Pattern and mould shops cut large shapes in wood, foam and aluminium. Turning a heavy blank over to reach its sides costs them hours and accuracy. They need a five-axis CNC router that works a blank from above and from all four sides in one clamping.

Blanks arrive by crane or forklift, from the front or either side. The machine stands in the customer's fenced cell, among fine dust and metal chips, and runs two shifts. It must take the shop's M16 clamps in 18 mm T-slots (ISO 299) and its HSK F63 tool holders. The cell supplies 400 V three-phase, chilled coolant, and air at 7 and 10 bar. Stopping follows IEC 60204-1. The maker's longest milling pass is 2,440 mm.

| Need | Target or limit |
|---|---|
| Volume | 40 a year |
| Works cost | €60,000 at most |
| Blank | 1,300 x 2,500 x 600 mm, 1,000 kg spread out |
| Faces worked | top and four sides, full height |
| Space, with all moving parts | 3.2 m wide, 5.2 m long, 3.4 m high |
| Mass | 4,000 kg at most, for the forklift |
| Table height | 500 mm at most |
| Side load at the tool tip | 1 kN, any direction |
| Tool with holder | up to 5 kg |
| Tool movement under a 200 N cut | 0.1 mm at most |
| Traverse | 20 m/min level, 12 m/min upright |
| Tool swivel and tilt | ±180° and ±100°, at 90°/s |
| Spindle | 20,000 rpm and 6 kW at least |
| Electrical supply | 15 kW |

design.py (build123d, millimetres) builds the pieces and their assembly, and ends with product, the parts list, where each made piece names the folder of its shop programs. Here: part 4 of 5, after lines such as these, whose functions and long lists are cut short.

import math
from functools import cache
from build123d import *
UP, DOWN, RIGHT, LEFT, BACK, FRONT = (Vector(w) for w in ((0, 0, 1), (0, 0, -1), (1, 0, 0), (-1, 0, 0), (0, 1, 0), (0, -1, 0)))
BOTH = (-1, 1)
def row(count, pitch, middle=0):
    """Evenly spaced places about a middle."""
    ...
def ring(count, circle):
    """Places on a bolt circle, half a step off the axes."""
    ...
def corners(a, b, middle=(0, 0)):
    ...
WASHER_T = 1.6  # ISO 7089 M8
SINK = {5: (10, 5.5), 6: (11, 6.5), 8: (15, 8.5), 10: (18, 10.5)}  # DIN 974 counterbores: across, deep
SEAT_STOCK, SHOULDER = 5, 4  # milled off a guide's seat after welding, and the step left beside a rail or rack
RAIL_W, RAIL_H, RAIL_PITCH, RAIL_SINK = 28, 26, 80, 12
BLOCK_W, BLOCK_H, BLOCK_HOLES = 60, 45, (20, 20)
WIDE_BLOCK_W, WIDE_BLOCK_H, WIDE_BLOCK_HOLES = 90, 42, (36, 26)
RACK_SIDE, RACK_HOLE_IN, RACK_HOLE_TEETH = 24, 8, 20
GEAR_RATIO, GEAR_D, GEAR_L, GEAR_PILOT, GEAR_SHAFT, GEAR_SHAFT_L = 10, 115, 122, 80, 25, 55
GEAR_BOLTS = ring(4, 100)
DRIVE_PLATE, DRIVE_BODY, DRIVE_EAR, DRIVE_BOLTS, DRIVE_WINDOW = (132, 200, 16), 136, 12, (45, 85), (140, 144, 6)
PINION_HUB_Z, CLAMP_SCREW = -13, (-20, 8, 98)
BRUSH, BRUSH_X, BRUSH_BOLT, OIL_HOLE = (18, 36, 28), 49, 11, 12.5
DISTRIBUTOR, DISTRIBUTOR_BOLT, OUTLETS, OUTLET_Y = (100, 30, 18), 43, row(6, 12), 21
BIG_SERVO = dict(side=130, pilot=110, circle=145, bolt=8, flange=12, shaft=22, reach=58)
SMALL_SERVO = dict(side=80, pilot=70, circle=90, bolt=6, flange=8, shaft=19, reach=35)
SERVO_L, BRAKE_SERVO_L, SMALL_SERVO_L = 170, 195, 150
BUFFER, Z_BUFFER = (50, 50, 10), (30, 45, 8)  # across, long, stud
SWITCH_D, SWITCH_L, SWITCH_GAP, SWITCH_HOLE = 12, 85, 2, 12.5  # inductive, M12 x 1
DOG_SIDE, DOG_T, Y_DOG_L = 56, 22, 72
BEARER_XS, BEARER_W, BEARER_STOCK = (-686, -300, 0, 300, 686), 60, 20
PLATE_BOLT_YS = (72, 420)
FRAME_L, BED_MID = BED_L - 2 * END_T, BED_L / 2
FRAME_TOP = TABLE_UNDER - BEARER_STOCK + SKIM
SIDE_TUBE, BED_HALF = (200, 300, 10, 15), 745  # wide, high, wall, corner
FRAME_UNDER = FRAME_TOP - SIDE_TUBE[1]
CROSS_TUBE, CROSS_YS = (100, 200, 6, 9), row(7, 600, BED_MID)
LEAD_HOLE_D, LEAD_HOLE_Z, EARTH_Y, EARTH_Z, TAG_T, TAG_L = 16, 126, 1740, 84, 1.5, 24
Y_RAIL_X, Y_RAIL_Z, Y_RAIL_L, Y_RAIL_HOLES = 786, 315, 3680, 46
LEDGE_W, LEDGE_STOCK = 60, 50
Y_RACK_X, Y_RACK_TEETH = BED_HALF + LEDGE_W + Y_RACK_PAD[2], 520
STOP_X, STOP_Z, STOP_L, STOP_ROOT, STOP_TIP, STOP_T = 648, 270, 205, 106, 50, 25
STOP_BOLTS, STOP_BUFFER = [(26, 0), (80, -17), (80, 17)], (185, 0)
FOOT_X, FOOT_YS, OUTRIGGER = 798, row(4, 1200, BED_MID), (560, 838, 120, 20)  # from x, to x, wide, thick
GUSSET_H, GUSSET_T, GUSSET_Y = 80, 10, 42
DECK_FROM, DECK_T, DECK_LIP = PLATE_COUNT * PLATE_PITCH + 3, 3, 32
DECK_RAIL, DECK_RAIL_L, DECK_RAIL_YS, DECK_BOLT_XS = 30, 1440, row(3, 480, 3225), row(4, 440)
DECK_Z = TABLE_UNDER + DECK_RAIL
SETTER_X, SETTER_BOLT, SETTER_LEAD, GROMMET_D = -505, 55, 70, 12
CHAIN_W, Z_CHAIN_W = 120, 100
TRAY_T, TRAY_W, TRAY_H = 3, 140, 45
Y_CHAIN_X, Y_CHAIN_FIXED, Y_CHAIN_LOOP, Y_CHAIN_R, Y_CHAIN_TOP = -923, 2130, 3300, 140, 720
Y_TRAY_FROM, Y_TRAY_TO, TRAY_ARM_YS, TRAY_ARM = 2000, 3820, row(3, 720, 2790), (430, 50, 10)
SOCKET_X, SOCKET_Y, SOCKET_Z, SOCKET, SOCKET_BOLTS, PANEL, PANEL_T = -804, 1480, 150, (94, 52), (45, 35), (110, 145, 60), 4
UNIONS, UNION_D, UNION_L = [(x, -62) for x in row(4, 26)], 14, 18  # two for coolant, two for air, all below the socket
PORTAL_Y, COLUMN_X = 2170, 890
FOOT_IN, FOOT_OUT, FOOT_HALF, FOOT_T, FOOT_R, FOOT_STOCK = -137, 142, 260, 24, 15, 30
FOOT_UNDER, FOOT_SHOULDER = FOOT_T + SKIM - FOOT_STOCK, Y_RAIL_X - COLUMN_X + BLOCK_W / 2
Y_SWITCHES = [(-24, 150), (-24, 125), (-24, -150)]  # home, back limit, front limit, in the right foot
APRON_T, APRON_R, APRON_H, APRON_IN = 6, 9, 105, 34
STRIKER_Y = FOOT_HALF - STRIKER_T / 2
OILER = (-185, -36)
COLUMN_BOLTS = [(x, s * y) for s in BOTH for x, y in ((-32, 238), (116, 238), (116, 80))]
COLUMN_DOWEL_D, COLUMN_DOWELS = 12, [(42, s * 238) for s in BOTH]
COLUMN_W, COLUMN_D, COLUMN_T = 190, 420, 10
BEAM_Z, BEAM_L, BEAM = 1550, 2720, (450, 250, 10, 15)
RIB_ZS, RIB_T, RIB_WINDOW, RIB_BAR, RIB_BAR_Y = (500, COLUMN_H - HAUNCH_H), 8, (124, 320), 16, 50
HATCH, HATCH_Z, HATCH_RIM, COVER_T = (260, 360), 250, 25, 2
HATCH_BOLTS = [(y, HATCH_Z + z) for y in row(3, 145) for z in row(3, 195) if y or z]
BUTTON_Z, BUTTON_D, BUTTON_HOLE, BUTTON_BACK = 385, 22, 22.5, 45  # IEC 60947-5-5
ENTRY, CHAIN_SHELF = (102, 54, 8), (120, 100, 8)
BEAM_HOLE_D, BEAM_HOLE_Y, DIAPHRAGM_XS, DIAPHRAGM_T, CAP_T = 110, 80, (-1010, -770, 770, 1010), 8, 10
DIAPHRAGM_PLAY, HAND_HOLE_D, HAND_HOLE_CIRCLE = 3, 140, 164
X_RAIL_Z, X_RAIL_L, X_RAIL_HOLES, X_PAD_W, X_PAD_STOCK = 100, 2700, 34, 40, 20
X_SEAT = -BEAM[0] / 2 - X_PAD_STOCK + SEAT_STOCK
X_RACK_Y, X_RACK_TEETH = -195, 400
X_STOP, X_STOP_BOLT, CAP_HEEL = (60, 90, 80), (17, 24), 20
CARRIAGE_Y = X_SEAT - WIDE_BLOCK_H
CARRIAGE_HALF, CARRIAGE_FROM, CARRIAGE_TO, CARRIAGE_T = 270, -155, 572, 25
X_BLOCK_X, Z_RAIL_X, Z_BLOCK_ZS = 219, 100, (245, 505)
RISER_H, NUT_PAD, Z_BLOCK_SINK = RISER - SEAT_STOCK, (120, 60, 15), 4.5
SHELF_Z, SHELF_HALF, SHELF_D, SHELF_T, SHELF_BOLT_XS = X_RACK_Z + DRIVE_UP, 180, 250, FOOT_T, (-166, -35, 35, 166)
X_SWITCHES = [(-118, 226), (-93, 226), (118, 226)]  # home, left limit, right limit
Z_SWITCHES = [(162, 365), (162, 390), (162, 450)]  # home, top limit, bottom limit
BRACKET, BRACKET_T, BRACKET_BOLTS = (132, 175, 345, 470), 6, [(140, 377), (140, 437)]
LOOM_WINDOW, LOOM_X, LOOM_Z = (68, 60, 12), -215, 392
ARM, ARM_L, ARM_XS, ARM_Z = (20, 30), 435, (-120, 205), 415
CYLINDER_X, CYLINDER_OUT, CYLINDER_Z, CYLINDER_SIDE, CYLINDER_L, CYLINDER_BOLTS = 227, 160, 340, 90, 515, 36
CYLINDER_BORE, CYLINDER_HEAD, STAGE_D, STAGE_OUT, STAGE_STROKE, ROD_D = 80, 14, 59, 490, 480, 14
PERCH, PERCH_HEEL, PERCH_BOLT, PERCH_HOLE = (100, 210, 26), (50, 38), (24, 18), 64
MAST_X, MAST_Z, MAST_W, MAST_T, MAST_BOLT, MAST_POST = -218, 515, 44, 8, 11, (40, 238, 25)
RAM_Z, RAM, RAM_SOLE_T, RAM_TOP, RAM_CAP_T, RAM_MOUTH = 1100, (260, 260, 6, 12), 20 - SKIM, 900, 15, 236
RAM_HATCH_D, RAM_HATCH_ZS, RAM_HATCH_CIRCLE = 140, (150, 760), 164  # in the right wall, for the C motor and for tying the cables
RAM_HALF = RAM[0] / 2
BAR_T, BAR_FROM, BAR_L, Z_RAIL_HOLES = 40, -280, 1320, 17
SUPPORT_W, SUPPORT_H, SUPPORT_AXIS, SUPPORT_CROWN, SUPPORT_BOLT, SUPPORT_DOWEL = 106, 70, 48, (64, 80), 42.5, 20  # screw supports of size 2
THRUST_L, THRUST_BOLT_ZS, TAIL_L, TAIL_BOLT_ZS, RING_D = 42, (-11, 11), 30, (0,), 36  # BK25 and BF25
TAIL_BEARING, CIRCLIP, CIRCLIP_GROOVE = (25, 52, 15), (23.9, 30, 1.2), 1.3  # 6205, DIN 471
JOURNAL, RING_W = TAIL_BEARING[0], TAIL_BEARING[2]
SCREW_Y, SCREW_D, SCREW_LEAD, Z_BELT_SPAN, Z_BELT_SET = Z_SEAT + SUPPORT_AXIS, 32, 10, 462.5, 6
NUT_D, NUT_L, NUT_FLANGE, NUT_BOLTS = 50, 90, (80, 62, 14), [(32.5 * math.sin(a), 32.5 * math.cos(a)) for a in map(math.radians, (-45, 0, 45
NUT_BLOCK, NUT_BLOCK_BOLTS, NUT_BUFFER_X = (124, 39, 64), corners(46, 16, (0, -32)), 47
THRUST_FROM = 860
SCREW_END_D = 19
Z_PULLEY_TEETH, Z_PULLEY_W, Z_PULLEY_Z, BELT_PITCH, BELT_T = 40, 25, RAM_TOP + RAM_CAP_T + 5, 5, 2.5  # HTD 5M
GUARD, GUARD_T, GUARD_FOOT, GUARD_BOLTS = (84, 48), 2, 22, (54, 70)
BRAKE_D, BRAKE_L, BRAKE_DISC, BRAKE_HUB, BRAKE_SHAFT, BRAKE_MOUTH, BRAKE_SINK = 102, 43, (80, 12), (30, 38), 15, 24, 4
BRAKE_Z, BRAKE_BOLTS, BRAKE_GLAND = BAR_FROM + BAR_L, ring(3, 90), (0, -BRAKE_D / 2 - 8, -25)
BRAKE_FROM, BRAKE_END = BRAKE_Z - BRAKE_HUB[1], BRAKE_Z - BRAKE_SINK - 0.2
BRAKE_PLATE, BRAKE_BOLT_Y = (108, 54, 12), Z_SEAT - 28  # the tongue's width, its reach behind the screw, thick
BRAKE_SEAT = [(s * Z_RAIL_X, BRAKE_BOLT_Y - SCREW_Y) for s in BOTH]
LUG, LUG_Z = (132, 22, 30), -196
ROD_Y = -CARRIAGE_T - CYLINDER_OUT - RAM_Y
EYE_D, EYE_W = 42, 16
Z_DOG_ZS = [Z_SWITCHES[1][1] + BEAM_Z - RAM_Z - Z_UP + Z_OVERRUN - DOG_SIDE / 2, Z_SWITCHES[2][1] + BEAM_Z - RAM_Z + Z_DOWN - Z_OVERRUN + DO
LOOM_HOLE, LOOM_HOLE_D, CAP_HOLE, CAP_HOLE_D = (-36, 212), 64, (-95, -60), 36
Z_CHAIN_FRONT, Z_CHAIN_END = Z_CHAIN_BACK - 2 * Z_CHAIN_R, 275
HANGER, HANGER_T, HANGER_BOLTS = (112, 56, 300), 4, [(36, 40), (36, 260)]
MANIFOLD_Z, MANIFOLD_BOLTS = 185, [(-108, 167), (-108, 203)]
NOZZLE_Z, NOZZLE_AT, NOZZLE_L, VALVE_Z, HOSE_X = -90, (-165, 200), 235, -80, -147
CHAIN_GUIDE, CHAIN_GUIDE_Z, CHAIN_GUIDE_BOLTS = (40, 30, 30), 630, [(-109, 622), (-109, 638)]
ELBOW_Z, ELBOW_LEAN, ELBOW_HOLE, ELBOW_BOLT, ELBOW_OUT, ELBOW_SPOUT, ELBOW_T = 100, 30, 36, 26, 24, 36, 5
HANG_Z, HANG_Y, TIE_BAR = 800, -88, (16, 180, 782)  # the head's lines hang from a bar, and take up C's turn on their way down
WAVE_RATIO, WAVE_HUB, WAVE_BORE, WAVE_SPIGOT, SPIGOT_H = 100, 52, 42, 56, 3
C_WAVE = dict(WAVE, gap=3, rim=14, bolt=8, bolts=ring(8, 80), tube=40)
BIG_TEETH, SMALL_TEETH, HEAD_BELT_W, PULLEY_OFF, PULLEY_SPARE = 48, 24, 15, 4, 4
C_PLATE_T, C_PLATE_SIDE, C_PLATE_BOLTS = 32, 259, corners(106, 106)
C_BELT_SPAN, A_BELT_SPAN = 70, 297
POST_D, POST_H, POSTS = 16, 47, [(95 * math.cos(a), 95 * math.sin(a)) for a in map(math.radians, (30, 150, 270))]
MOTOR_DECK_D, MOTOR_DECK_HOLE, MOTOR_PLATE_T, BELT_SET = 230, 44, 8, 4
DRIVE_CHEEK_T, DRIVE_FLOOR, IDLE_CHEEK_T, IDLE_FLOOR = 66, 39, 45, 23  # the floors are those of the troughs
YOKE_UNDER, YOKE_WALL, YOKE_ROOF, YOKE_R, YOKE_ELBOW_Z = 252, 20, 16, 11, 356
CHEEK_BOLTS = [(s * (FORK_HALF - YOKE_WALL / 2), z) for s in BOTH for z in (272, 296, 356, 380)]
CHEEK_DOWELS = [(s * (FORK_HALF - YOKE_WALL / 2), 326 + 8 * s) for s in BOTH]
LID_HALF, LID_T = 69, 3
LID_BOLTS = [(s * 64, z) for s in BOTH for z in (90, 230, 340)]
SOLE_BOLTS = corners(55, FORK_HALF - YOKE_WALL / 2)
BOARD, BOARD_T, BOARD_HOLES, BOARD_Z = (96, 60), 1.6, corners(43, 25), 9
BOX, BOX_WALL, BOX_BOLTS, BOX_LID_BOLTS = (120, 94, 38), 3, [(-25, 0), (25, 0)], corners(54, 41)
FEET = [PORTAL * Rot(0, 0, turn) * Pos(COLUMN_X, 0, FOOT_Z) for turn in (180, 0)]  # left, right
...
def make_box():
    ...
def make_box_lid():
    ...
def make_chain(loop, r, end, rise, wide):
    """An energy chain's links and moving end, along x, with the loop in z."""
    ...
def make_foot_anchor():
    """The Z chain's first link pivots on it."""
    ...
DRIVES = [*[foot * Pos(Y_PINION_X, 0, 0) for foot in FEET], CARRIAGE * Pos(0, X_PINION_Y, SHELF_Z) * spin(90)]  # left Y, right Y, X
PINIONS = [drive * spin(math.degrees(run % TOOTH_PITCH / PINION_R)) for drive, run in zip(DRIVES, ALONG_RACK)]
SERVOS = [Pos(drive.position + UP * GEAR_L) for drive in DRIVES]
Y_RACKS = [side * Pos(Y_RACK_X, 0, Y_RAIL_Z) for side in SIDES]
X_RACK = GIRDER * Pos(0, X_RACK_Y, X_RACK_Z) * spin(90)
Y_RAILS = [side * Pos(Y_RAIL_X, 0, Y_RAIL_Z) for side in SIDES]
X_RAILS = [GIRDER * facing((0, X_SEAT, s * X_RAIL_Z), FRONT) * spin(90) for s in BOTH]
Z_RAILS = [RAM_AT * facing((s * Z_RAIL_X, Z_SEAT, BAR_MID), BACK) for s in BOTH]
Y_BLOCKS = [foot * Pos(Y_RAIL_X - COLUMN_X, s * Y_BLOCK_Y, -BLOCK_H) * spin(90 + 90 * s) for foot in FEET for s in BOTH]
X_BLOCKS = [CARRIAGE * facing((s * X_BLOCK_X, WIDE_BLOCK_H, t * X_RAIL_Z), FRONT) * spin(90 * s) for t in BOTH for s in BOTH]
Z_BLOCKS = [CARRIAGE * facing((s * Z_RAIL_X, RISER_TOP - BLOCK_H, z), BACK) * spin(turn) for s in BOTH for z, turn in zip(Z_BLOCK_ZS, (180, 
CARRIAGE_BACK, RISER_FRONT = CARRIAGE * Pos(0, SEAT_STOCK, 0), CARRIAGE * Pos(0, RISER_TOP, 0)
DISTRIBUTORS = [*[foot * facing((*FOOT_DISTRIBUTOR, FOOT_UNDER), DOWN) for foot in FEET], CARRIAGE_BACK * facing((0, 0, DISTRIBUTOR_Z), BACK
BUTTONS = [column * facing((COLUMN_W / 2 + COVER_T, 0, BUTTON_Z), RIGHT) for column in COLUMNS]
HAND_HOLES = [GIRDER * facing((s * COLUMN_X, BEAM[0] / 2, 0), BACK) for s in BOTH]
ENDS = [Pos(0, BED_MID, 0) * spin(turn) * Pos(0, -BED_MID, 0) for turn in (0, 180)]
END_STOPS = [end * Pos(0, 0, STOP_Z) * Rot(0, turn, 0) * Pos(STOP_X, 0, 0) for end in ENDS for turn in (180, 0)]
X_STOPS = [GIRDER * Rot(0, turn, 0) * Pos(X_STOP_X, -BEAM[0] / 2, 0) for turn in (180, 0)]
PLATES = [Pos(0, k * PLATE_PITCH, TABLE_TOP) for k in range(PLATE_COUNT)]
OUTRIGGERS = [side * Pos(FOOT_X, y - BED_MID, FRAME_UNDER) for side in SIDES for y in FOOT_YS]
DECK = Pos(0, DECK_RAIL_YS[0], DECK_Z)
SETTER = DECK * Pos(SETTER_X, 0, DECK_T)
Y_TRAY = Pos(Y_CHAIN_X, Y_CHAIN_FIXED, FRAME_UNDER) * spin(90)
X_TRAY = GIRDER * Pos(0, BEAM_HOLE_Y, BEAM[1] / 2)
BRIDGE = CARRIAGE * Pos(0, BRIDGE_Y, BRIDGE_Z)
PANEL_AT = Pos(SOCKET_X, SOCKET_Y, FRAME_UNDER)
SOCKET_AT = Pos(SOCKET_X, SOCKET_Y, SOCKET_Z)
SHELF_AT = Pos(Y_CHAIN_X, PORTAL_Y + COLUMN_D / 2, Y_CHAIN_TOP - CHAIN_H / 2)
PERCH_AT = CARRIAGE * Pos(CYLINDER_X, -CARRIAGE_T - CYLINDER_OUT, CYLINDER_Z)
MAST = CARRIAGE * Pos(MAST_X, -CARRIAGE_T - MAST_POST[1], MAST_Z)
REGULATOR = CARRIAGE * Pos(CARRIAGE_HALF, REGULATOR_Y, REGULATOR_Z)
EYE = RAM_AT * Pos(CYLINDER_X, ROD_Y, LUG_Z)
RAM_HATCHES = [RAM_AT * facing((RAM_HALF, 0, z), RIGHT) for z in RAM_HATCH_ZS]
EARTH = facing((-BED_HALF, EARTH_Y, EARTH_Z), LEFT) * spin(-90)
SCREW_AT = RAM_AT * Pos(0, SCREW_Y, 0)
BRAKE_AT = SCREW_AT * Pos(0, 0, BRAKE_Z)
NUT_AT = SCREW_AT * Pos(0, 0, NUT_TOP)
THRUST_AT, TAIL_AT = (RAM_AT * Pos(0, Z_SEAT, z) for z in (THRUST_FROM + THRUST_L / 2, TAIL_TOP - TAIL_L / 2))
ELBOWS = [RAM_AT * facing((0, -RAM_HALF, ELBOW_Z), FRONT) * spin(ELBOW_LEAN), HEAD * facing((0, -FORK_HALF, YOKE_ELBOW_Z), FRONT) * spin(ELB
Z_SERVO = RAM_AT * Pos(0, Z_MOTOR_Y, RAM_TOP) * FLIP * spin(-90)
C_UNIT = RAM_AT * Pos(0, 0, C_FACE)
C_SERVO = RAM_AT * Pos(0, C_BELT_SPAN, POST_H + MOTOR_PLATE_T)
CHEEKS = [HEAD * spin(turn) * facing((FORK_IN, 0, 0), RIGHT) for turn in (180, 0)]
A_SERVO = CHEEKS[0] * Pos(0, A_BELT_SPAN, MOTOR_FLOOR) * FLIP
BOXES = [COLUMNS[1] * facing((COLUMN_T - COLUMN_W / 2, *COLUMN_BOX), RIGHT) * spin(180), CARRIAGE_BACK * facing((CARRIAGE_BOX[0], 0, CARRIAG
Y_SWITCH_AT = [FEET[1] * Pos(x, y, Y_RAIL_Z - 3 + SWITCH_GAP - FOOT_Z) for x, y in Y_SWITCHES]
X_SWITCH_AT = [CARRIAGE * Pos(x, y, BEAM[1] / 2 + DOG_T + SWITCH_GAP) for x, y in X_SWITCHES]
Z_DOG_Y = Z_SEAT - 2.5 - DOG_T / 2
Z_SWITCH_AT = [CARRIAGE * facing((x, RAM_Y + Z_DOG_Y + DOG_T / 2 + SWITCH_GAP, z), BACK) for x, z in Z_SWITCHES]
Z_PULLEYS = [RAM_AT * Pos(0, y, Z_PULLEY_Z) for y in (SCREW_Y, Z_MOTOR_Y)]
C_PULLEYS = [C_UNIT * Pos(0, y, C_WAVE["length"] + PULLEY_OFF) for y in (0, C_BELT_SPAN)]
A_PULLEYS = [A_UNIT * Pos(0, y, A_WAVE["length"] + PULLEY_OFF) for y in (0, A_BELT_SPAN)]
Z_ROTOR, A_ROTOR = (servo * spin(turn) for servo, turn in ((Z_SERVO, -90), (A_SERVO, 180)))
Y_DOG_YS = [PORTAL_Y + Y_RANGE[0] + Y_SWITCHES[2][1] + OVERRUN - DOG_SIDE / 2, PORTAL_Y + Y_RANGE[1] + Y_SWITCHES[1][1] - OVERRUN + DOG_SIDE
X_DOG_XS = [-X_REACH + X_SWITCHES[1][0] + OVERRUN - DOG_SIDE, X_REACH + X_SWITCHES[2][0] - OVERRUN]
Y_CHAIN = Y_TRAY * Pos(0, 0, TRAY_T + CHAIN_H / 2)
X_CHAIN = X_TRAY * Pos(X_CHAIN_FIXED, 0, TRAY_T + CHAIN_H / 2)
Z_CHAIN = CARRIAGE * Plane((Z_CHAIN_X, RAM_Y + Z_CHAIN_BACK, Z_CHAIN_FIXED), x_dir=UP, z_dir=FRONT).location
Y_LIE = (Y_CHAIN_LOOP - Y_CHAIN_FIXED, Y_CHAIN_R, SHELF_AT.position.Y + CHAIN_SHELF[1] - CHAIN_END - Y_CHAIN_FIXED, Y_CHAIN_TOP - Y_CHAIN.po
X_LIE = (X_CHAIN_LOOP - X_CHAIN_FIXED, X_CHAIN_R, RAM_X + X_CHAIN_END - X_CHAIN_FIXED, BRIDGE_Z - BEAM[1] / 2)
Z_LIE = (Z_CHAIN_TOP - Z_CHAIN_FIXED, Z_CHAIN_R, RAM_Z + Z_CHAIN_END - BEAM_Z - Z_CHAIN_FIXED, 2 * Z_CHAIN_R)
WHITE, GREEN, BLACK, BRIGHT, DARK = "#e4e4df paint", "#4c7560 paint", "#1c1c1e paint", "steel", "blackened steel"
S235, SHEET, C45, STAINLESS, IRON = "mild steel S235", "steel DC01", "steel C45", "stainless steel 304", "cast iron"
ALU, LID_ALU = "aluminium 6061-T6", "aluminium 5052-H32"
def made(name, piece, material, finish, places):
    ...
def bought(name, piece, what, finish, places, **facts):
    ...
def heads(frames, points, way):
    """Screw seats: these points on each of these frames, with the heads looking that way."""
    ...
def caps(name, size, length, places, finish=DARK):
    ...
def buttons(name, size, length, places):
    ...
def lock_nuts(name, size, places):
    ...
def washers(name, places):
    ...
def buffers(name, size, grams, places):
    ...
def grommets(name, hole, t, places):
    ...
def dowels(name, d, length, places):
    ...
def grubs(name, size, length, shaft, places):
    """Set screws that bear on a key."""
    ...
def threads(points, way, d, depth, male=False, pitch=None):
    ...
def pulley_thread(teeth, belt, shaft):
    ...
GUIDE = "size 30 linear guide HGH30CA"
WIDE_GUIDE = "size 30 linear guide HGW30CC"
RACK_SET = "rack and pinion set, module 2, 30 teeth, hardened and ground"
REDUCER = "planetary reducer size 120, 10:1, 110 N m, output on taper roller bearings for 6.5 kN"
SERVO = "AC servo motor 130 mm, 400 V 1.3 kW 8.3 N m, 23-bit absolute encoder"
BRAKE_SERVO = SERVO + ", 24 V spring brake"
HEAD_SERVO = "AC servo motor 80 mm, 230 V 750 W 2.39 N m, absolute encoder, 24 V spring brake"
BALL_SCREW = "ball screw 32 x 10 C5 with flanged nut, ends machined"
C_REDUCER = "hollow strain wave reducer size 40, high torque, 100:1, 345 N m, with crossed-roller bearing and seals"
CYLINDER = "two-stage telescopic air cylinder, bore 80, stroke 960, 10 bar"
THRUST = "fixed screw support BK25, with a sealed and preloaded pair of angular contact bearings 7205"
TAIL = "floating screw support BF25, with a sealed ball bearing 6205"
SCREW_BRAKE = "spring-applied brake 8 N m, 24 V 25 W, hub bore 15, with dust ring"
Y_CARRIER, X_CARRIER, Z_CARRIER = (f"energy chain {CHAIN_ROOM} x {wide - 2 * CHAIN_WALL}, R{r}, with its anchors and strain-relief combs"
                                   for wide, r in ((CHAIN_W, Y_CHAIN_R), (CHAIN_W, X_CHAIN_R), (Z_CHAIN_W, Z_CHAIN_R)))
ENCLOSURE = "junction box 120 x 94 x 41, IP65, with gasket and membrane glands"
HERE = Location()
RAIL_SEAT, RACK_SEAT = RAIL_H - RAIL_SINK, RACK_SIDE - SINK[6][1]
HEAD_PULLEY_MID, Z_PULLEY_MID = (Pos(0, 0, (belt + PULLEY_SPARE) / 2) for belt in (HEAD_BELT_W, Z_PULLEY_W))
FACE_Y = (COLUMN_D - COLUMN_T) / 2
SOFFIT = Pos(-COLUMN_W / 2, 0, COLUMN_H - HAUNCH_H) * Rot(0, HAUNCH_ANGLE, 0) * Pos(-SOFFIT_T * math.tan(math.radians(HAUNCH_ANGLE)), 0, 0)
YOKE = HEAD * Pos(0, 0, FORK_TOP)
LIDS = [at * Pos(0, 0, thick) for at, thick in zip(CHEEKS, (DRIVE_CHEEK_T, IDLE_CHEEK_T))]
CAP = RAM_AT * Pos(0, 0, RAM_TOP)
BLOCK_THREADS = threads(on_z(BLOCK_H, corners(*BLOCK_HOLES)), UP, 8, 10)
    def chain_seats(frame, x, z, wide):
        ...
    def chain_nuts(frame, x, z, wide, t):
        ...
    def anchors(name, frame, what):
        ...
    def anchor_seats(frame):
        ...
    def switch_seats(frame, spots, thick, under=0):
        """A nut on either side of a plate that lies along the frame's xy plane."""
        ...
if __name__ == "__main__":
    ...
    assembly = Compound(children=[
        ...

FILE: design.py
        *made("Cross tube", make_cross_tube(), S235, WHITE, [Pos(0, y, FRAME_TOP - CROSS_TUBE[1] / 2) for y in CROSS_YS]),  # Cross tube
        *made("Bearer", make_bearer(), S235, WHITE, [Pos(x, BED_MID, FRAME_TOP) for x in BEARER_XS]),  # Bearer
        *made("Ledge", make_ledge(), S235, WHITE, [side * Pos(BED_HALF, y, Y_RAIL_Z) for side in SIDES for y in row(2, Y_RAIL_L / 2)]),  # Ledge
        *made("Y rack pad", make_y_rack_pad(), S235, WHITE, [rack * Pos(0, y, 0) for rack in Y_RACKS for y in row(2, rack_pad_pitch(Y_RACK_TEETH))]),  # Y rack pad
        *made("End plate", make_end_plate(), S235, WHITE, ENDS),  # End plate
        *made("Outrigger", make_outrigger(), S235, WHITE, OUTRIGGERS),  # Outrigger
        *made("Outrigger gusset", make_outrigger_gusset(), S235, WHITE, [at * Pos(BED_HALF - FOOT_X, s * GUSSET_Y, 0) for at in OUTRIGGERS for s in BOTH]),  # Outrigger gusset
        *made("Tray arm", make_tray_arm(), S235, WHITE, [*[Pos(Y_CHAIN_X, y, FRAME_UNDER) for y in TRAY_ARM_YS], PANEL_AT * Pos(0, PANEL_BOLTS[0][1], 0)]),  # Tray arm
        *made("Deck rail", make_deck_rail(), S235, WHITE, [Pos(0, y, DECK_Z - DECK_RAIL / 2) for y in DECK_RAIL_YS]),  # Deck rail
        *made("Y dog", make_y_dog(), S235, WHITE, [Pos(BED_HALF + LEDGE_W, y, Y_RAIL_Z - 3 - DOG_T / 2) for y in Y_DOG_YS]),  # Y dog
        *made("Dog", make_dog(), S235, WHITE, [*[GIRDER * Pos(x, CARRIAGE_Y + X_SWITCHES[0][1], (BEAM[1] + DOG_T) / 2) for x in X_DOG_XS],
                                               *[RAM_AT * Pos(LUG_X, Z_DOG_Y, z) * Rot(90, 0, 0) for z in Z_DOG_ZS]]),  # Dog
        *bought("Levelling foot", make_levelling_foot(), "levelling foot M20 x 120, pad 80, 30 kN", "zinc steel", [at * Pos(0, 0, -FRAME_UNDER) for at in OUTRIGGERS],
                grams=750, threads=threads([(0, 0, 120)], UP, 20, 94, male=True)),  # Levelling foot
        *bought("Foot nut", nut(20, 30, 18), "ISO4032 M20", DARK, OUTRIGGERS),  # Foot nut
        *bought("Y rail", make_rail(Y_RAIL_L, Y_RAIL_HOLES), GUIDE, "#55565a steel", Y_RAILS, grams=16400),  # Y rail
        *caps("Y rail screw", 8, 25, heads(Y_RAILS, [(0, y, RAIL_SEAT) for y in row(Y_RAIL_HOLES, RAIL_PITCH)], UP)),  # Y rail screw
        *bought("Y rack", make_rack(Y_RACK_TEETH), RACK_SET, DARK, Y_RACKS, grams=13100),  # Y rack
        *caps("Y rack screw", 6, 30, heads(Y_RACKS, [(RACK_HOLE_IN, y, RACK_SEAT) for y in rack_holes(Y_RACK_TEETH)], UP)),  # Y rack screw
        *made("Table plate", make_table_plate(), IRON, "#75716c steel", PLATES),  # Table plate
        *caps("Table screw", 10, 50, heads(PLATES, [(x, y, -SINK[10][1]) for x in BEARER_XS for y in PLATE_BOLT_YS], UP)),  # Table screw
        *made("Deck", make_deck(), STAINLESS, "stainless steel", [DECK]),  # Deck
        *buttons("Deck screw", 6, 12, heads([HERE], [(x, y, DECK_Z + DECK_T) for x in DECK_BOLT_XS for y in DECK_RAIL_YS], UP)),  # Deck screw
        *grommets("Deck grommet", (GROMMET_D,), DECK_T, [DECK * Pos(SETTER_X, SETTER_LEAD, DECK_T)]),  # Deck grommet
        *grommets("Tube grommet", (LEAD_HOLE_D,), SIDE_TUBE[2], [facing((x, BED_MID, LEAD_HOLE_Z), way) for x, way in ((-BED_HALF, LEFT), (SIDE_TUBE[0] - BED_HALF, RIGHT))]),  # Tube grommet
        *bought("Earth lug", make_earth_lug(), "serrated ring terminal M6 for 10 mm2", "nickel", [EARTH], material="copper"),  # Earth lug
        *buttons("Earth screw", 6, 10, [EARTH * Pos(0, 0, TAG_T)]),  # Earth screw
        *bought("Tool setter", make_tool_setter(), "tool length setter 24 V", "#15171f paint", [SETTER], grams=900),  # Tool setter
        *caps("Setter screw", 6, 25, heads([SETTER], [(s * SETTER_BOLT, 0, 14) for s in BOTH], UP)),  # Setter screw

        *made("End stop", make_end_stop(), S235, GREEN, END_STOPS),  # End stop
        *buttons("End stop screw", 10, 35, heads(END_STOPS, on_y(-STOP_T, STOP_BOLTS), FRONT)),  # End stop screw
        *buffers("Y buffer", BUFFER, 110, heads(END_STOPS, on_y(0, [STOP_BUFFER]), BACK)),  # Y buffer
        *made("Y tray", make_y_tray(), SHEET, WHITE, [Y_TRAY]),  # Y tray
        *buttons("Y tray screw", 6, 12, heads([HERE], [(Y_CHAIN_X + x, y, FRAME_UNDER + TRAY_T) for y, x in Y_TRAY_BOLTS], UP)),  # Y tray screw
        *made("Socket panel", make_socket_panel(), SHEET, WHITE, [PANEL_AT]),  # Socket panel
        *buttons("Panel screw", 6, 12, heads([PANEL_AT], on_z(PANEL_T, PANEL_BOLTS), UP)),  # Panel screw
        *bought("Socket", make_socket(), "modular heavy-duty power inlet connector, 400 V 40 A, with signal modules", "#8b8f93 paint", [SOCKET_AT], grams=700),  # Socket
        *bought("Inlet box", make_inlet_box(), "die-cast terminal box IP65, with gasket and clamping cable entry frame", "#8b8f93 paint", [SOCKET_AT], grams=600,
                threads=threads(on_y(PANEL_T, corners(*SOCKET_BOLTS)), FRONT, 4, 12)),  # Inlet box
        *buttons("Socket screw", 4, 16, heads([SOCKET_AT], on_y(-4, corners(*SOCKET_BOLTS)), FRONT)),  # Socket screw
        *bought("Union", make_union(), "push-in bulkhead union M14 x 1 for tube 8, 16 bar", "nickel", heads([SOCKET_AT], on_y(0, UNIONS), FRONT), grams=30,
                threads=threads([(0, 0, 0)], UP, UNION_D, UNION_L, male=True, pitch=1)),  # Union
        *bought("Union nut", nut(UNION_D, 17, 4), "locknut M14 x 1", "nickel", heads([SOCKET_AT], on_y(PANEL_T, UNIONS), BACK),
                threads=threads([(0, 0, 4)], UP, UNION_D, 4, pitch=1)),  # Union nut
        *bought("Y chain", make_chain(*Y_LIE, CHAIN_W), Y_CARRIER, "black plastic", [Y_CHAIN], material="PA6-GF30", grams=4800),  # Y chain
        *anchors("Y anchor", Y_CHAIN, Y_CARRIER),  # Y anchor
        *buttons("Y anchor screw", 5, 8, anchor_seats(Y_CHAIN)),  # Y anchor screw
        *buttons("Y chain screw", 6, 12, chain_seats(Y_CHAIN, *Y_LIE[2:], CHAIN_W)),  # Y chain screw

        *bought("Y block", make_guide_block(BLOCK_W, BLOCK_H, BLOCK_HOLES, 8), GUIDE, BRIGHT, Y_BLOCKS, grams=880, threads=BLOCK_THREADS),  # Y block
        *made("Foot plate", make_foot_plate(), S235, WHITE, FEET),  # Foot plate
        *made("Apron", make_apron(), S235, WHITE, FEET),  # Apron
        *made("Striker", make_striker(), S235, WHITE, [foot * Pos(0, s * STRIKER_Y, 0) for foot in FEET for s in BOTH]),  # Striker
        *made("Pinion pan", make_pinion_pan(), SHEET, WHITE, [foot * Pos(0, 0, -APRON_H) for foot in FEET]),  # Pinion pan
        *buttons("Pan screw", 5, 10, heads(FEET, on_z(-APRON_H - COVER_T, PAN_BOLTS), DOWN)),  # Pan screw
        *caps("Y block screw", 8, 25, heads(FEET, on_z(FOOT_T - SINK[8][1], Y_BLOCK_BOLTS), UP)),  # Y block screw
        *bought("Lubricator", make_lubricator(), "self-driven central lubricator 250 cm3, 25 bar, M10", "black plastic", heads(FEET[1:], on_x(FOOT_OUT, [OILER]), RIGHT), grams=450,
                threads=threads([(0, 0, 0)], UP, 10, 12, male=True)),  # Lubricator
        *bought("Lubricator nut", nut(10, 16, 5), "ISO4035 M10", "zinc steel", heads(FEET[1:], on_x(FOOT_OUT - APRON_T, [OILER]), LEFT)),  # Lubricator nut
        *bought("Distributor", make_distributor(), "oil metering distributor, 12 ports for tube 4", "brass", DISTRIBUTORS, grams=380),  # Distributor
        *caps("Distributor screw", 5, 25, heads(DISTRIBUTORS, [(s * DISTRIBUTOR_BOLT, 0, DISTRIBUTOR[2]) for s in BOTH], UP)),  # Distributor screw
        *made("Drive plate", make_drive_plate(), S235, DARK, DRIVES),  # Drive plate
        *bought("Drive washer", sleeve(10.5, 20, 2), "ISO7089 M10", DARK, heads(DRIVES, on_z(FOOT_T + DRIVE_EAR, corners(*DRIVE_BOLTS)), UP)),  # Drive washer
        *caps("Y drive screw", 10, 35, heads(DRIVES[:2], on_z(FOOT_T + DRIVE_EAR + 2, corners(*DRIVE_BOLTS)), UP)),  # Y drive screw
        *caps("X drive screw", 10, 35, heads(DRIVES[2:], on_z(SHELF_T + DRIVE_EAR + 2, corners(*DRIVE_BOLTS)), UP)),  # X drive screw
        *bought("Oil brush", make_brush(), "oiling brush for gears, with inlet for tube 4", "black plastic", DRIVES, grams=40),  # Oil brush
        *caps("Brush screw", 4, 35, heads(DRIVES, on_z(-DRIVE_PLATE[2] - BRUSH[2], BRUSH_BOLTS), DOWN)),  # Brush screw
        *bought("Reducer case", make_gear_case(), REDUCER, "aluminium", DRIVES, grams=4200,
                threads=threads(on_z(0, GEAR_BOLTS), DOWN, 10, 18) + threads(on_z(GEAR_L, ring(4, BIG_SERVO["circle"])), UP, 8, 18)),  # Reducer case
        *bought("Reducer output", make_gear_output(), REDUCER, BRIGHT, PINIONS, grams=1300),  # Reducer output
        *bought("Reducer input", make_gear_input(), REDUCER, BRIGHT, DRIVES, grams=800, threads=threads([(CLAMP_SCREW[0], -1, CLAMP_SCREW[2])], BACK, 6, 21)),  # Reducer input
        *caps("Hub screw", 6, 25, heads(DRIVES, [CLAMP_SCREW], BACK)),  # Hub screw
        *caps("Reducer screw", 10, 20, heads(DRIVES, on_z(SINK[10][1] - DRIVE_PLATE[2], GEAR_BOLTS), DOWN)),  # Reducer screw
        *bought("Pinion", make_pinion(), RACK_SET, BRIGHT, PINIONS, grams=600, threads=threads([(23, 0, PINION_HUB_Z)], RIGHT, 6, 7.5)),  # Pinion
        *grubs("Pinion screw", 6, 6, GEAR_SHAFT, [at * Pos(0, 0, PINION_HUB_Z) for at in PINIONS]),  # Pinion screw
        *bought("Servo stator", make_stator(BIG_SERVO, SERVO_L), SERVO, BLACK, SERVOS, grams=5300),  # Servo stator
        *bought("Servo rotor", make_rotor(BIG_SERVO, SERVO_L), SERVO, BRIGHT, [at * Pos(0, 0, GEAR_L) for at in DRIVES], grams=1800),  # Servo rotor
        *caps("Servo screw", 8, 25, heads(SERVOS, on_z(BIG_SERVO["flange"], ring(4, BIG_SERVO["circle"])), UP)),  # Servo screw
        *bought("Switch", make_switch(), "inductive proximity switch M12 x 1, flush, range 4 mm, 24 V PNP", "nickel", Y_SWITCH_AT + X_SWITCH_AT + Z_SWITCH_AT, grams=35,
                threads=threads([(0, 0, SWITCH_L)], UP, SWITCH_D, SWITCH_L, male=True, pitch=1)),  # Switch
        *bought("Switch nut", nut(12, 18, 6), "ISO4035 M12x1", "nickel", switch_seats(FEET[1], Y_SWITCHES, FOOT_T, FOOT_UNDER) + switch_seats(CARRIAGE * Pos(0, 0, SHELF_Z), X_SWITCHES, SHELF_T)
                + switch_seats(RISER_FRONT * Plane.XZ.location, Z_SWITCHES, BRACKET_T)),  # Switch nut
        *made("Column flange", make_column_flange(), S235, WHITE, COLUMNS),  # Column flange
        *dowels("Column dowel", COLUMN_DOWEL_D, 40, [foot * Pos(x, y, 2) for foot in FEET for x, y in COLUMN_DOWELS]),  # Column dowel
        *caps("Column screw", 16, 40, heads(COLUMNS, on_z(0, COLUMN_BOLTS), UP)),  # Column screw
        *made("Column face", make_column_face(), S235, WHITE, [COLUMNS[0] * Pos(0, FACE_Y, 0), *[COLUMNS[1] * Pos(0, s * FACE_Y, 0) for s in BOTH]]),  # Column face
        *made("Entry face", make_entry_face(), S235, WHITE, [COLUMNS[0] * Pos(0, -FACE_Y, 0)]),  # Entry face
        *made("Outer wall", make_outer_wall(), S235, WHITE, [at * Pos(COLUMN_W / 2, 0, 0) for at in COLUMNS]),  # Outer wall
        *made("Inner wall", make_inner_wall(), S235, WHITE, [at * Pos(COLUMN_T - COLUMN_W / 2, 0, 0) for at in COLUMNS]),  # Inner wall
        *made("Column rib", make_column_rib(), S235, WHITE, [at * Pos(0, 0, z) for at in COLUMNS for z in RIB_ZS]),  # Column rib
        *made("Soffit", make_soffit(), S235, WHITE, [at * SOFFIT for at in COLUMNS]),  # Soffit
        *made("Chain shelf", make_chain_shelf(), S235, WHITE, [SHELF_AT]),  # Chain shelf
        *made("Hatch cover", make_hatch_cover(), SHEET, WHITE, [at * Pos(COLUMN_W / 2, 0, HATCH_Z) for at in COLUMNS]),  # Hatch cover
        *buttons("Hatch screw", 5, 10, heads(COLUMNS, on_x(COLUMN_W / 2 + COVER_T, HATCH_BOLTS), RIGHT)),  # Hatch screw
        *bought("Stop button", make_stop_button(), "emergency stop switch, red mushroom 40 on yellow, twist release, two NC contacts, M22 x 1", "red plastic", BUTTONS, grams=55,
                threads=threads([(0, 0, 0)], UP, BUTTON_D, 14, male=True, pitch=1)),  # Stop button
        *bought("Button nut", nut(BUTTON_D, 27, 6), "locknut M22 x 1", "black plastic", heads(BUTTONS, [(0, 0, -COVER_T)], DOWN), threads=threads([(0, 0, 6)], UP, BUTTON_D, 6, pitch=1)),  # Button nut
        *grommets("Entry grommet", ENTRY, COLUMN_T, heads(COLUMNS[:1], on_y(-COLUMN_D / 2, [ENTRY_AT]), FRONT)),  # Entry grommet
        *made("Beam", make_beam(), S235, WHITE, [GIRDER]),  # Beam
        *made("Diaphragm", make_diaphragm(), S235, WHITE, [GIRDER * Pos(x, -DIAPHRAGM_PLAY / 2, -DIAPHRAGM_PLAY / 2) for x in DIAPHRAGM_XS]),  # Diaphragm
        *made("Beam cap", make_beam_cap(), S235, WHITE, [GIRDER * Rot(0, turn, 0) * Pos(BEAM_L / 2, 0, 0) for turn in (180, 0)]),  # Beam cap
        *made("Beam cover", make_beam_cover(), SHEET, WHITE, HAND_HOLES),  # Beam cover
        *buttons("Beam cover screw", 5, 10, heads(HAND_HOLES, on_z(COVER_T, ring(4, HAND_HOLE_CIRCLE)), UP)),  # Beam cover screw
        *made("X rail pad", make_x_rail_pad(), S235, WHITE, [GIRDER * Pos(x, X_SEAT, s * X_RAIL_Z) for s in BOTH for x in row(2, BEAM_L / 2)]),  # X rail pad
        *made("X rack pad", make_x_rack_pad(), S235, WHITE, [X_RACK * Pos(0, y, 0) for y in row(2, rack_pad_pitch(X_RACK_TEETH))]),  # X rack pad
        *bought("X rail", make_rail(X_RAIL_L, X_RAIL_HOLES), WIDE_GUIDE, "#77787a steel", X_RAILS, grams=12100),  # X rail
        *caps("X rail screw", 8, 25, heads(X_RAILS, [(0, y, RAIL_SEAT) for y in row(X_RAIL_HOLES, RAIL_PITCH)], UP)),  # X rail screw
        *bought("X rack", make_rack(X_RACK_TEETH), RACK_SET, "#8a8782 steel", [X_RACK], grams=10100),  # X rack
        *caps("X rack screw", 6, 30, heads([X_RACK], [(RACK_HOLE_IN, y, RACK_SEAT) for y in rack_holes(X_RACK_TEETH)], UP)),  # X rack screw
        *made("X stop", make_x_stop(), S235, "#c9b95a paint", X_STOPS),  # X stop
        *caps("X stop screw", 12, 100, heads(X_STOPS, on_y(-X_STOP[1], X_STOP_BOLTS), FRONT)),  # X stop screw
        *buffers("X buffer", BUFFER, 110, heads(X_STOPS, [(0, X_BUFFER_Y, 0)], LEFT)),  # X buffer
        *grommets("Beam grommet", (BEAM_HOLE_D,), BEAM[2], [X_TRAY * Pos(-COLUMN_X, 0, 0),
                                                            *[GIRDER * Pos(s * COLUMN_X, BEAM_HOLE_Y, BEAM[2] - BEAM[1] / 2) for s in BOTH]]),  # Beam grommet
        *made("X tray", make_x_tray(), SHEET, WHITE, [X_TRAY]),  # X tray
        *buttons("X tray screw", 6, 12, heads([X_TRAY], on_z(TRAY_T, X_TRAY_SCREWS), UP)),  # X tray screw
        *bought("X chain", make_chain(*X_LIE, CHAIN_W), X_CARRIER, "black plastic", [X_CHAIN], material="PA6-GF30", grams=3500),  # X chain
        *anchors("X anchor", X_CHAIN, X_CARRIER),  # X anchor
        *buttons("X anchor screw", 5, 8, anchor_seats(X_CHAIN)),  # X anchor screw
        *buttons("X chain screw", 6, 20, chain_seats(X_CHAIN, *X_LIE[2:], CHAIN_W)),  # X chain screw
        *lock_nuts("X chain nut", 6, chain_nuts(X_CHAIN, *X_LIE[2:], CHAIN_W, TRAY_T)),  # X chain nut
        *bought("Box", make_box(), ENCLOSURE, "light grey plastic", BOXES, material="PC", grams=110,
                threads=threads(on_z(BOARD_Z, BOARD_HOLES), UP, 3, 7) + threads(on_z(BOX[2], BOX_LID_BOLTS), UP, 4, 12)),  # Box
        *buttons("Box screw", 4, 10, heads(BOXES, on_z(BOX_WALL, BOX_BOLTS), UP)),  # Box screw
        *made("Switch board", make_switch_board(), "FR4", "green", [at * Pos(0, 0, BOARD_Z) for at in BOXES]),  # Switch board
        *caps("Board screw", 3, 8, heads(BOXES, on_z(BOARD_Z + BOARD_T, BOARD_HOLES), UP)),  # Board screw
        *bought("Box lid", make_box_lid(), ENCLOSURE, "clear", [at * Pos(0, 0, BOX[2]) for at in BOXES], material="PC", grams=40),  # Box lid
        *buttons("Box lid screw", 4, 12, heads(BOXES, on_z(BOX[2] + BOX_WALL, BOX_LID_BOLTS), UP)),  # Box lid screw

        *bought("X block", make_guide_block(WIDE_BLOCK_W, WIDE_BLOCK_H, WIDE_BLOCK_HOLES, 10), WIDE_GUIDE, BRIGHT, X_BLOCKS, grams=1090,
                threads=threads(on_z(WIDE_BLOCK_H, corners(*WIDE_BLOCK_HOLES)), UP, 10, 14)),  # X block
        *made("Carriage plate", make_carriage_plate(), S235, WHITE, [CARRIAGE]),  # Carriage plate
        *caps("X block screw", 10, 35, heads([CARRIAGE], on_y(-CARRIAGE_T, X_BLOCK_BOLTS), FRONT)),  # X block screw
        *made("Left riser", make_left_riser(), S235, WHITE, [CARRIAGE * Pos(0, -CARRIAGE_T, 0)]),  # Left riser
        *made("Right riser", make_right_riser(), S235, WHITE, [CARRIAGE * Pos(0, -CARRIAGE_T, 0)]),  # Right riser
        *made("Nut pad", make_nut_pad(), S235, WHITE, [CARRIAGE * Pos(0, -CARRIAGE_T, NUT_Z)]),  # Nut pad
        *made("Switch bracket", make_switch_bracket(), S235, WHITE, [RISER_FRONT]),  # Switch bracket
        *buttons("Bracket screw", 6, 16, heads([RISER_FRONT], on_y(-BRACKET_T, BRACKET_BOLTS), FRONT)),  # Bracket screw
        *made("Mast post", make_mast_post(), S235, WHITE, [MAST]),  # Mast post
        *caps("Mast post screw", 6, 40, heads([CARRIAGE_BACK], on_y(0, POST_BOLTS), BACK)),  # Mast post screw
        *grommets("Loom grommet", LOOM_WINDOW, CARRIAGE_T + SEAT_STOCK, heads([CARRIAGE_BACK], [(LOOM_X, 0, LOOM_Z)], BACK)),  # Loom grommet
        *made("Shelf", make_shelf(), S235, WHITE, [CARRIAGE * Pos(0, 0, SHELF_Z)]),  # Shelf
        *caps("Shelf screw", 10, 45, heads([CARRIAGE], on_y(-CARRIAGE_T, SHELF_BOLTS), FRONT)),  # Shelf screw
        *made("Chain arm", make_chain_arm(), S235, WHITE, [CARRIAGE * Pos(x, 0, ARM_Z) for x in ARM_XS]),  # Chain arm
        *made("Chain bridge", make_chain_bridge(), SHEET, BLACK, [BRIDGE]),  # Chain bridge
        *buttons("Bridge screw", 6, 12, heads([BRIDGE], on_z(TRAY_T, BRIDGE_SCREWS), UP)),  # Bridge screw
        *bought("Z block", make_guide_block(BLOCK_W, BLOCK_H, BLOCK_HOLES, 8), GUIDE, BRIGHT, Z_BLOCKS, grams=880, threads=BLOCK_THREADS),  # Z block
        *caps("Z block screw", 8, 110, heads([CARRIAGE_BACK], on_y(-Z_BLOCK_SINK, Z_BLOCK_BOLTS), BACK)),  # Z block screw
        *made("Nut block", make_nut_block(), S235, DARK, [NUT_AT]),  # Nut block
        *caps("Nut block screw", 10, 55, heads([CARRIAGE_BACK], on_y(0, NUT_SCREWS), BACK)),  # Nut block screw
        *bought("Ball nut", make_ball_nut(), BALL_SCREW, BRIGHT, [NUT_AT], grams=950),  # Ball nut
        *caps("Ball nut screw", 8, 30, heads([NUT_AT], on_z(NUT_FLANGE[2], NUT_BOLTS), UP)),  # Ball nut screw
        *buffers("Z buffer", Z_BUFFER, 40, [NUT_AT * facing((s * NUT_BUFFER_X, 0, z), way) for z, way in ((0, UP), (-NUT_BLOCK[2], DOWN)) for s in BOTH]),  # Z buffer
        *made("Perch", make_perch(), ALU, "aluminium", [PERCH_AT]),  # Perch
        *caps("Perch screw", 10, 50, heads([CARRIAGE_BACK], on_y(0, PERCH_BOLTS), BACK)),  # Perch screw
        *bought("Cylinder head", make_cylinder_head(), CYLINDER, BLACK, [PERCH_AT], grams=400),  # Cylinder head
        *bought("Cylinder barrel", make_cylinder_barrel(), CYLINDER, "#dededa paint", [PERCH_AT * Pos(0, 0, CYLINDER_HEAD)], grams=3400,
                threads=threads(on_z(0, corners(CYLINDER_BOLTS, CYLINDER_BOLTS)), DOWN, 8, 22)),  # Cylinder barrel
        *bought("Cylinder stage", make_cylinder_stage(), CYLINDER, "#dededa paint", [PERCH_AT], grams=900),  # Cylinder stage
        *bought("Cylinder rod", make_cylinder_rod(), CYLINDER, BRIGHT, [PERCH_AT * Pos(0, 0, ROD_FROM)], grams=750, threads=threads([(0, 0, 0)], UP, 12, 18, male=True)),  # Cylinder rod
        *caps("Cylinder screw", 8, 45, heads([PERCH_AT], on_z(SINK[8][1] - PERCH[2], corners(CYLINDER_BOLTS, CYLINDER_BOLTS)), DOWN)),  # Cylinder screw
        *bought("Rod eye", make_rod_eye(), "rod end M12", DARK, [EYE], grams=130, threads=threads([(0, 0, EYE_SHANK)], UP, 12, 22)),  # Rod eye
        *caps("Eye screw", 12, 35, heads([EYE], [(0, -EYE_W / 2, 0)], FRONT), "zinc steel"),  # Eye screw
        *bought("Regulator", make_regulator(), "relieving precision air regulator G1/4, 10 bar, with gauge, non-return valve and pressure sensor", "#b5504a plastic", [REGULATOR], grams=520),  # Regulator
        *caps("Regulator screw", 5, 12, heads([CARRIAGE], on_x(CARRIAGE_HALF + 3, REGULATOR_BOLTS), RIGHT)),  # Regulator screw
        *made("Chain mast", make_chain_mast(), S235, BLACK, [MAST]),  # Chain mast
        *caps("Mast screw", 6, 20, heads([MAST], on_y(-MAST_T, MAST_BOLTS), FRONT)),  # Mast screw
        *bought("Z chain", make_chain(*Z_LIE, Z_CHAIN_W), Z_CARRIER, "black plastic", [Z_CHAIN], material="PA6-GF30", grams=2400),  # Z chain
        *bought("Z anchor", make_foot_anchor(), Z_CARRIER, "black plastic", [Z_CHAIN], material="PA6-GF30"),  # Z anchor
        *buttons("Z anchor screw", 6, 12, chain_seats(Z_CHAIN, 0, 0, Z_CHAIN_W)),  # Z anchor screw
        *buttons("Z chain screw", 6, 20, chain_seats(Z_CHAIN, *Z_LIE[2:], Z_CHAIN_W)),  # Z chain screw
        *lock_nuts("Z chain nut", 6, chain_nuts(Z_CHAIN, *Z_LIE[2:], Z_CHAIN_W, HANGER_T)),  # Z chain nut

        *made("Ram tube", make_ram_tube(), S235, WHITE, [RAM_AT]),  # Ram tube
        *made("Tie bar", make_tie_bar(), S235, WHITE, [RAM_AT * Pos(RAM[2] - RAM_HALF, HANG_Y / 2, TIE_BAR[2])]),  # Tie bar
        *made("Ram cover", make_ram_cover(), SHEET, WHITE, RAM_HATCHES),  # Ram cover
        *buttons("Ram cover screw", 5, 8, heads(RAM_HATCHES, on_z(COVER_T, ring(4, RAM_HATCH_CIRCLE)), UP)),  # Ram cover screw
        *grommets("Ram grommet", (LOOM_HOLE_D,), RAM[2], heads([RAM_AT], on_x(-RAM_HALF, [LOOM_HOLE]), LEFT)),  # Ram grommet
        *grommets("Cap grommet", (CAP_HOLE_D,), RAM_CAP_T, heads([CAP], on_z(RAM_CAP_T, [CAP_HOLE]), UP)),  # Cap grommet
        *made("Ram sole", make_ram_sole(), S235, WHITE, [RAM_AT]),  # Ram sole
        *made("Ram cap", make_ram_cap(), S235, WHITE, [CAP]),  # Ram cap
        *made("Left rail bar", make_left_rail_bar(), S235, WHITE, [RAM_AT * Pos(-Z_RAIL_X, 0, 0)]),  # Left rail bar
        *made("Right rail bar", make_right_rail_bar(), S235, WHITE, [RAM_AT * Pos(Z_RAIL_X, 0, 0)]),  # Right rail bar
        *made("Rod lug", make_rod_lug(), S235, WHITE, [RAM_AT * Pos(LUG_X, ROD_Y + (EYE_W + LUG[1]) / 2, LUG_Z)]),  # Rod lug
        *bought("Z rail", make_rail(BAR_L, Z_RAIL_HOLES), GUIDE, "#77787a steel", Z_RAILS, grams=5900),  # Z rail
        *caps("Z rail screw", 8, 25, heads(Z_RAILS, [(0, y, RAIL_SEAT) for y in row(Z_RAIL_HOLES, RAIL_PITCH)], UP)),  # Z rail screw
        *made("Thrust pad", make_thrust_pad(), S235, WHITE, [THRUST_AT]),  # Thrust pad
        *made("Tail pad", make_tail_pad(), S235, WHITE, [TAIL_AT]),  # Tail pad
        *dowels("Support dowel", 8, 24, heads([THRUST_AT, TAIL_AT], on_y(-14, SUPPORT_DOWELS), BACK)),  # Support dowel
        *bought("Thrust block", make_support(THRUST_L, THRUST_BOLT_ZS, True), THRUST, DARK, [THRUST_AT], grams=2100),  # Thrust block
        *bought("Thrust inner ring", make_thrust_ring(), THRUST, BRIGHT, [SCREW_AT * Pos(0, 0, THRUST_FROM)], grams=150),  # Thrust inner ring
        *caps("Thrust block screw", 10, 80, heads([THRUST_AT], on_y(SUPPORT_H - SINK[10][1], support_bolts(THRUST_BOLT_ZS)), BACK)),  # Thrust block screw
        *bought("Ball screw", make_ball_screw(), BALL_SCREW, BRIGHT, [SCREW_AT * Pos(0, 0, THRUST_FROM)], grams=6950,
                threads=threads([(0, 0, Z_PULLEY_Z - THRUST_FROM)], UP, JOURNAL, Z_PULLEY_Z - THRUST_FROM - THRUST_L + 2, male=True, pitch=1.5)
                + threads([(0, 0, BRAKE_END - THRUST_FROM)], UP, 6, 16)),  # Ball screw
        *bought("Locknut", sleeve(*LOCKNUT), "precision locknut M25 x 1.5", DARK, [SCREW_AT * Pos(0, 0, THRUST_FROM + THRUST_L)], grams=60,
                threads=threads([(0, 0, LOCKNUT[2])], UP, JOURNAL, LOCKNUT[2], pitch=1.5)),  # Locknut
        *bought("Tail block", make_support(TAIL_L, TAIL_BOLT_ZS, False), TAIL, DARK, [TAIL_AT], grams=1150),  # Tail block
        *bought("Tail outer ring", outer_ring(*TAIL_BEARING), TAIL, BRIGHT, [SCREW_AT * Pos(0, 0, TAIL_RING_Z)], grams=90),  # Tail outer ring
        *bought("Tail inner ring", inner_ring(*TAIL_BEARING), TAIL, BRIGHT, [SCREW_AT * Pos(0, 0, TAIL_RING_Z)], grams=40),  # Tail inner ring
        *bought("Circlip", sleeve(*CIRCLIP), "circlip DIN 471, 25 x 1.2", DARK, [SCREW_AT * Pos(0, 0, TAIL_RING_Z - CIRCLIP[2])], material="spring steel", flexible=True),  # Circlip

        *caps("Tail block screw", 10, 80, heads([TAIL_AT], on_y(SUPPORT_H - SINK[10][1], support_bolts(TAIL_BOLT_ZS)), BACK)),  # Tail block screw
        *bought("Z stator", make_stator(BIG_SERVO, BRAKE_SERVO_L), BRAKE_SERVO, "#231d1e paint", [Z_SERVO], grams=7000),  # Z stator
        *bought("Z rotor", make_rotor(BIG_SERVO, BRAKE_SERVO_L), BRAKE_SERVO, BRIGHT, [Z_ROTOR], grams=2000),  # Z rotor
        *caps("Z servo screw", 8, 40, heads([Z_SERVO], on_z(BIG_SERVO["flange"], ring(4, BIG_SERVO["circle"])), UP)),  # Z servo screw
        *washers("Z servo washer", heads([Z_SERVO], on_z(-RAM_CAP_T, ring(4, BIG_SERVO["circle"])), DOWN)),  # Z servo washer
        *lock_nuts("Z servo nut", 8, heads([Z_SERVO], on_z(-RAM_CAP_T - WASHER_T, ring(4, BIG_SERVO["circle"])), DOWN)),  # Z servo nut
        *bought("Screw pulley", make_pulley(Z_PULLEY_TEETH, Z_PULLEY_W, SCREW_END_D), "timing pulley HTD 40-5M-25, bore 19", "aluminium", Z_PULLEYS[:1], grams=230,
                threads=pulley_thread(Z_PULLEY_TEETH, Z_PULLEY_W, SCREW_END_D)),  # Screw pulley
        *grubs("Screw pulley screw", 5, 10, SCREW_END_D, [Z_PULLEYS[0] * Z_PULLEY_MID]),  # Screw pulley screw
        *bought("Z motor pulley", make_pulley(Z_PULLEY_TEETH, Z_PULLEY_W, BIG_SERVO["shaft"]), "timing pulley HTD 40-5M-25, bore 22", "aluminium", Z_PULLEYS[1:], grams=225,
                threads=pulley_thread(Z_PULLEY_TEETH, Z_PULLEY_W, BIG_SERVO["shaft"])),  # Z motor pulley
        *grubs("Z motor pulley screw", 5, 10, BIG_SERVO["shaft"], [Z_PULLEYS[1] * Z_PULLEY_MID]),  # Z motor pulley screw
        *bought("Z belt", make_belt(Z_PULLEY_TEETH, Z_PULLEY_TEETH, Z_BELT_SPAN, Z_PULLEY_W), "timing belt HTD 1125-5M-25", "black rubber", Z_PULLEYS[1:], material="rubber", grams=105),  # Z belt
        *made("Belt guard", make_belt_guard(), SHEET, BLACK, [CAP * Pos(0, 0, RAM_CAP_T)]),  # Belt guard
        *buttons("Guard screw", 5, 10, heads([CAP], on_z(RAM_CAP_T + GUARD_T, corners(*GUARD_BOLTS)), UP)),  # Guard screw
        *made("Brake plate", make_brake_plate(), S235, BRIGHT, [BRAKE_AT]),  # Brake plate
        *caps("Brake plate screw", 8, 25, heads([BRAKE_AT], on_z(BRAKE_PLATE[2], BRAKE_SEAT), UP)),  # Brake plate screw
        *bought("Brake case", make_brake_case(), SCREW_BRAKE, DARK, [BRAKE_AT], grams=1300),  # Brake case
        *caps("Brake case screw", 5, 50, heads([BRAKE_AT], on_z(-BRAKE_L, BRAKE_BOLTS), DOWN)),  # Brake case screw
        *bought("Brake hub", make_brake_hub(), SCREW_BRAKE, BRIGHT, [BRAKE_AT], grams=250),  # Brake hub
        *bought("Brake washer", sleeve(6.4, 18, WASHER_T), "wide washer M6, 6.4 x 18 x 1.6", DARK, [BRAKE_AT * Pos(0, 0, -BRAKE_SINK)]),  # Brake washer
        *caps("Brake hub screw", 6, 16, [BRAKE_AT * Pos(0, 0, WASHER_T - BRAKE_SINK)]),  # Brake hub screw
        *bought("Brake plug", make_brake_plug(), "push-in rubber plug for a hole of 24", "black rubber", [BRAKE_AT * Pos(0, 0, BRAKE_PLATE[2])], material="rubber"),  # Brake plug
        *made("Chain hanger", make_chain_hanger(), SHEET, BLACK, [RAM_AT * Pos(-RAM_HALF, HANGER_Y, Z_CHAIN_END)]),  # Chain hanger
        *caps("Hanger screw", 6, 12, heads([RAM_AT], on_x(-RAM_HALF - HANGER_T, HANGER_SCREWS), LEFT)),  # Hanger screw
        *made("Chain guide", make_chain_guide(), ALU, BLACK, [RAM_AT * Pos(0, -RAM_HALF, 0)]),  # Chain guide
        *caps("Chain guide screw", 6, 35, heads([RAM_AT], on_y(-RAM_HALF - CHAIN_GUIDE[1], CHAIN_GUIDE_BOLTS), FRONT)),  # Chain guide screw
        *bought("Manifold", make_manifold(), "conduit junction connector with air valves 24 V", "black plastic", [RAM_AT], grams=450),  # Manifold
        *caps("Manifold screw", 6, 45, heads([RAM_AT], on_y(-RAM_HALF - 39, MANIFOLD_BOLTS), FRONT)),  # Manifold screw
        *bought("Elbow", make_elbow(), "flanged conduit elbow for conduit 30, with clamping insert", "black plastic", ELBOWS, material="PA6", grams=70),  # Elbow
        *buttons("Elbow screw", 5, 12, heads(ELBOWS, [(s * ELBOW_BOLT, 0, ELBOW_T) for s in BOTH], UP)),  # Elbow screw
        *bought("Nozzle", make_nozzle(), "air blast nozzle with ball valve and mounting foot", "black plastic", [RAM_AT * Pos(-LUG_X, NOZZLE_AT[1], NOZZLE_Z)], grams=240),  # Nozzle
        *caps("Nozzle screw", 5, 14, heads([RAM_AT], on_x(-LUG_X - 6, NOZZLE_BOLTS), LEFT)),  # Nozzle screw
        *made("C plate", make_c_plate(), ALU, WHITE, [RAM_AT]),  # C plate
        *dowels("C dowel", 8, 30, [RAM_AT * Pos(x, y, -16) for x, y in C_DOWELS]),  # C dowel
        *caps("C plate screw", 10, 40, heads([RAM_AT], on_z(SINK[10][1] - C_PLATE_T, C_PLATE_BOLTS), DOWN)),  # C plate screw
        *bought("C case", make_wave_case(C_WAVE), C_REDUCER, DARK, [C_UNIT], grams=4300),  # C case
        *bought("C output", make_wave_output(C_WAVE), C_REDUCER, BRIGHT, [C_UNIT], grams=2200, threads=threads(on_z(0, C_WAVE["bolts"]), DOWN, 8, wave_deep(C_WAVE) - 4)),  # C output
        *bought("C wave generator", make_wave_input(C_WAVE), C_REDUCER, BRIGHT, [C_UNIT], grams=540),  # C wave generator
        *caps("C case screw", 6, 20, heads([C_UNIT], on_z(C_WAVE["gap"] + SINK[6][1], ring(8, C_WAVE["circle"])), DOWN)),  # C case screw
        *made("Post", make_post(), ALU, "aluminium", [RAM_AT * Pos(x, y, 0) for x, y in POSTS]),  # Post
        *made("Motor deck", make_motor_deck(), ALU, "aluminium", [RAM_AT * Pos(0, 0, POST_H)]),  # Motor deck
        *caps("Post screw", 6, 70, heads([RAM_AT], on_z(POST_H + MOTOR_PLATE_T, POSTS), UP)),  # Post screw
        *bought("Head stator", make_stator(SMALL_SERVO, SMALL_SERVO_L), HEAD_SERVO, BLACK, [C_SERVO, A_SERVO], grams=2500),  # Head stator
        *bought("Head rotor", make_rotor(SMALL_SERVO, SMALL_SERVO_L), HEAD_SERVO, BRIGHT, [C_SERVO, A_ROTOR], grams=800),  # Head rotor
        *caps("Head servo screw", 6, 16, heads([C_SERVO, A_SERVO], on_z(SMALL_SERVO["flange"], ring(4, SMALL_SERVO["circle"])), UP)),  # Head servo screw
        *bought("Big pulley", make_pulley(BIG_TEETH, HEAD_BELT_W, WAVE_HUB, False), "timing pulley HTD 48-5M-15, bore 52", "aluminium", [C_PULLEYS[0], A_PULLEYS[0]], grams=130,
                threads=pulley_thread(BIG_TEETH, HEAD_BELT_W, WAVE_HUB)),  # Big pulley
        *grubs("Big pulley screw", 5, 8, WAVE_HUB, [at[0] * HEAD_PULLEY_MID for at in (C_PULLEYS, A_PULLEYS)]),  # Big pulley screw
        *bought("Small pulley", make_pulley(SMALL_TEETH, HEAD_BELT_W, SMALL_SERVO["shaft"]), "timing pulley HTD 24-5M-15, bore 19", "aluminium", [C_PULLEYS[1], A_PULLEYS[1]], grams=50,
                threads=pulley_thread(SMALL_TEETH, HEAD_BELT_W, SMALL_SERVO["shaft"])),  # Small pulley
        *grubs("Small pulley screw", 5, 6, SMALL_SERVO["shaft"], [at[1] * HEAD_PULLEY_MID for at in (C_PULLEYS, A_PULLEYS)]),  # Small pulley screw
        *bought("C belt", make_belt(BIG_TEETH, SMALL_TEETH, C_BELT_SPAN, HEAD_BELT_W), "timing belt HTD 325-5M-15", "black rubber", C_PULLEYS[:1], material="rubber", grams=17),  # C belt

        *made("Yoke", make_yoke(), ALU, WHITE, [YOKE]),  # Yoke
        *caps("Yoke screw", 8, 30, heads([YOKE], on_z(-YOKE_ROOF, C_WAVE["bolts"]), DOWN)),  # Yoke screw
        *made("Yoke sole", make_yoke_sole(), SHEET, WHITE, [HEAD * Pos(0, 0, YOKE_UNDER)]),  # Yoke sole
        *buttons("Sole screw", 4, 10, heads([HEAD], on_z(YOKE_UNDER - COVER_T, SOLE_BOLTS), DOWN)),  # Sole screw
        *made("Drive cheek", make_drive_cheek(), ALU, WHITE, CHEEKS[:1]),  # Drive cheek
        *made("Idle cheek", make_idle_cheek(), ALU, WHITE, CHEEKS[1:]),  # Idle cheek
        *dowels("Cheek dowel", 8, 24, [at * Pos(x, y, -12) for at in CHEEKS for x, y in CHEEK_DOWELS]),  # Cheek dowel
        *caps("Drive cheek screw", 6, 70, heads(CHEEKS[:1], on_z(DRIVE_CHEEK_T - SINK[6][1], CHEEK_BOLTS), UP)),  # Drive cheek screw
        *caps("Cheek screw", 6, 50, heads(CHEEKS[1:], on_z(IDLE_CHEEK_T - SINK[6][1], CHEEK_BOLTS), UP)),  # Cheek screw
        *made("Drive lid", make_drive_lid(), LID_ALU, WHITE, LIDS[:1]),  # Drive lid
        *made("Idle lid", make_idle_lid(), LID_ALU, WHITE, LIDS[1:]),  # Idle lid
        *buttons("Lid screw", 4, 10, heads(LIDS, on_z(LID_T, LID_BOLTS), UP)),  # Lid screw
        *made("Motor plate", make_motor_plate(), ALU, "aluminium", [A_SERVO * Pos(0, 0, -MOTOR_PLATE_T)]),  # Motor plate
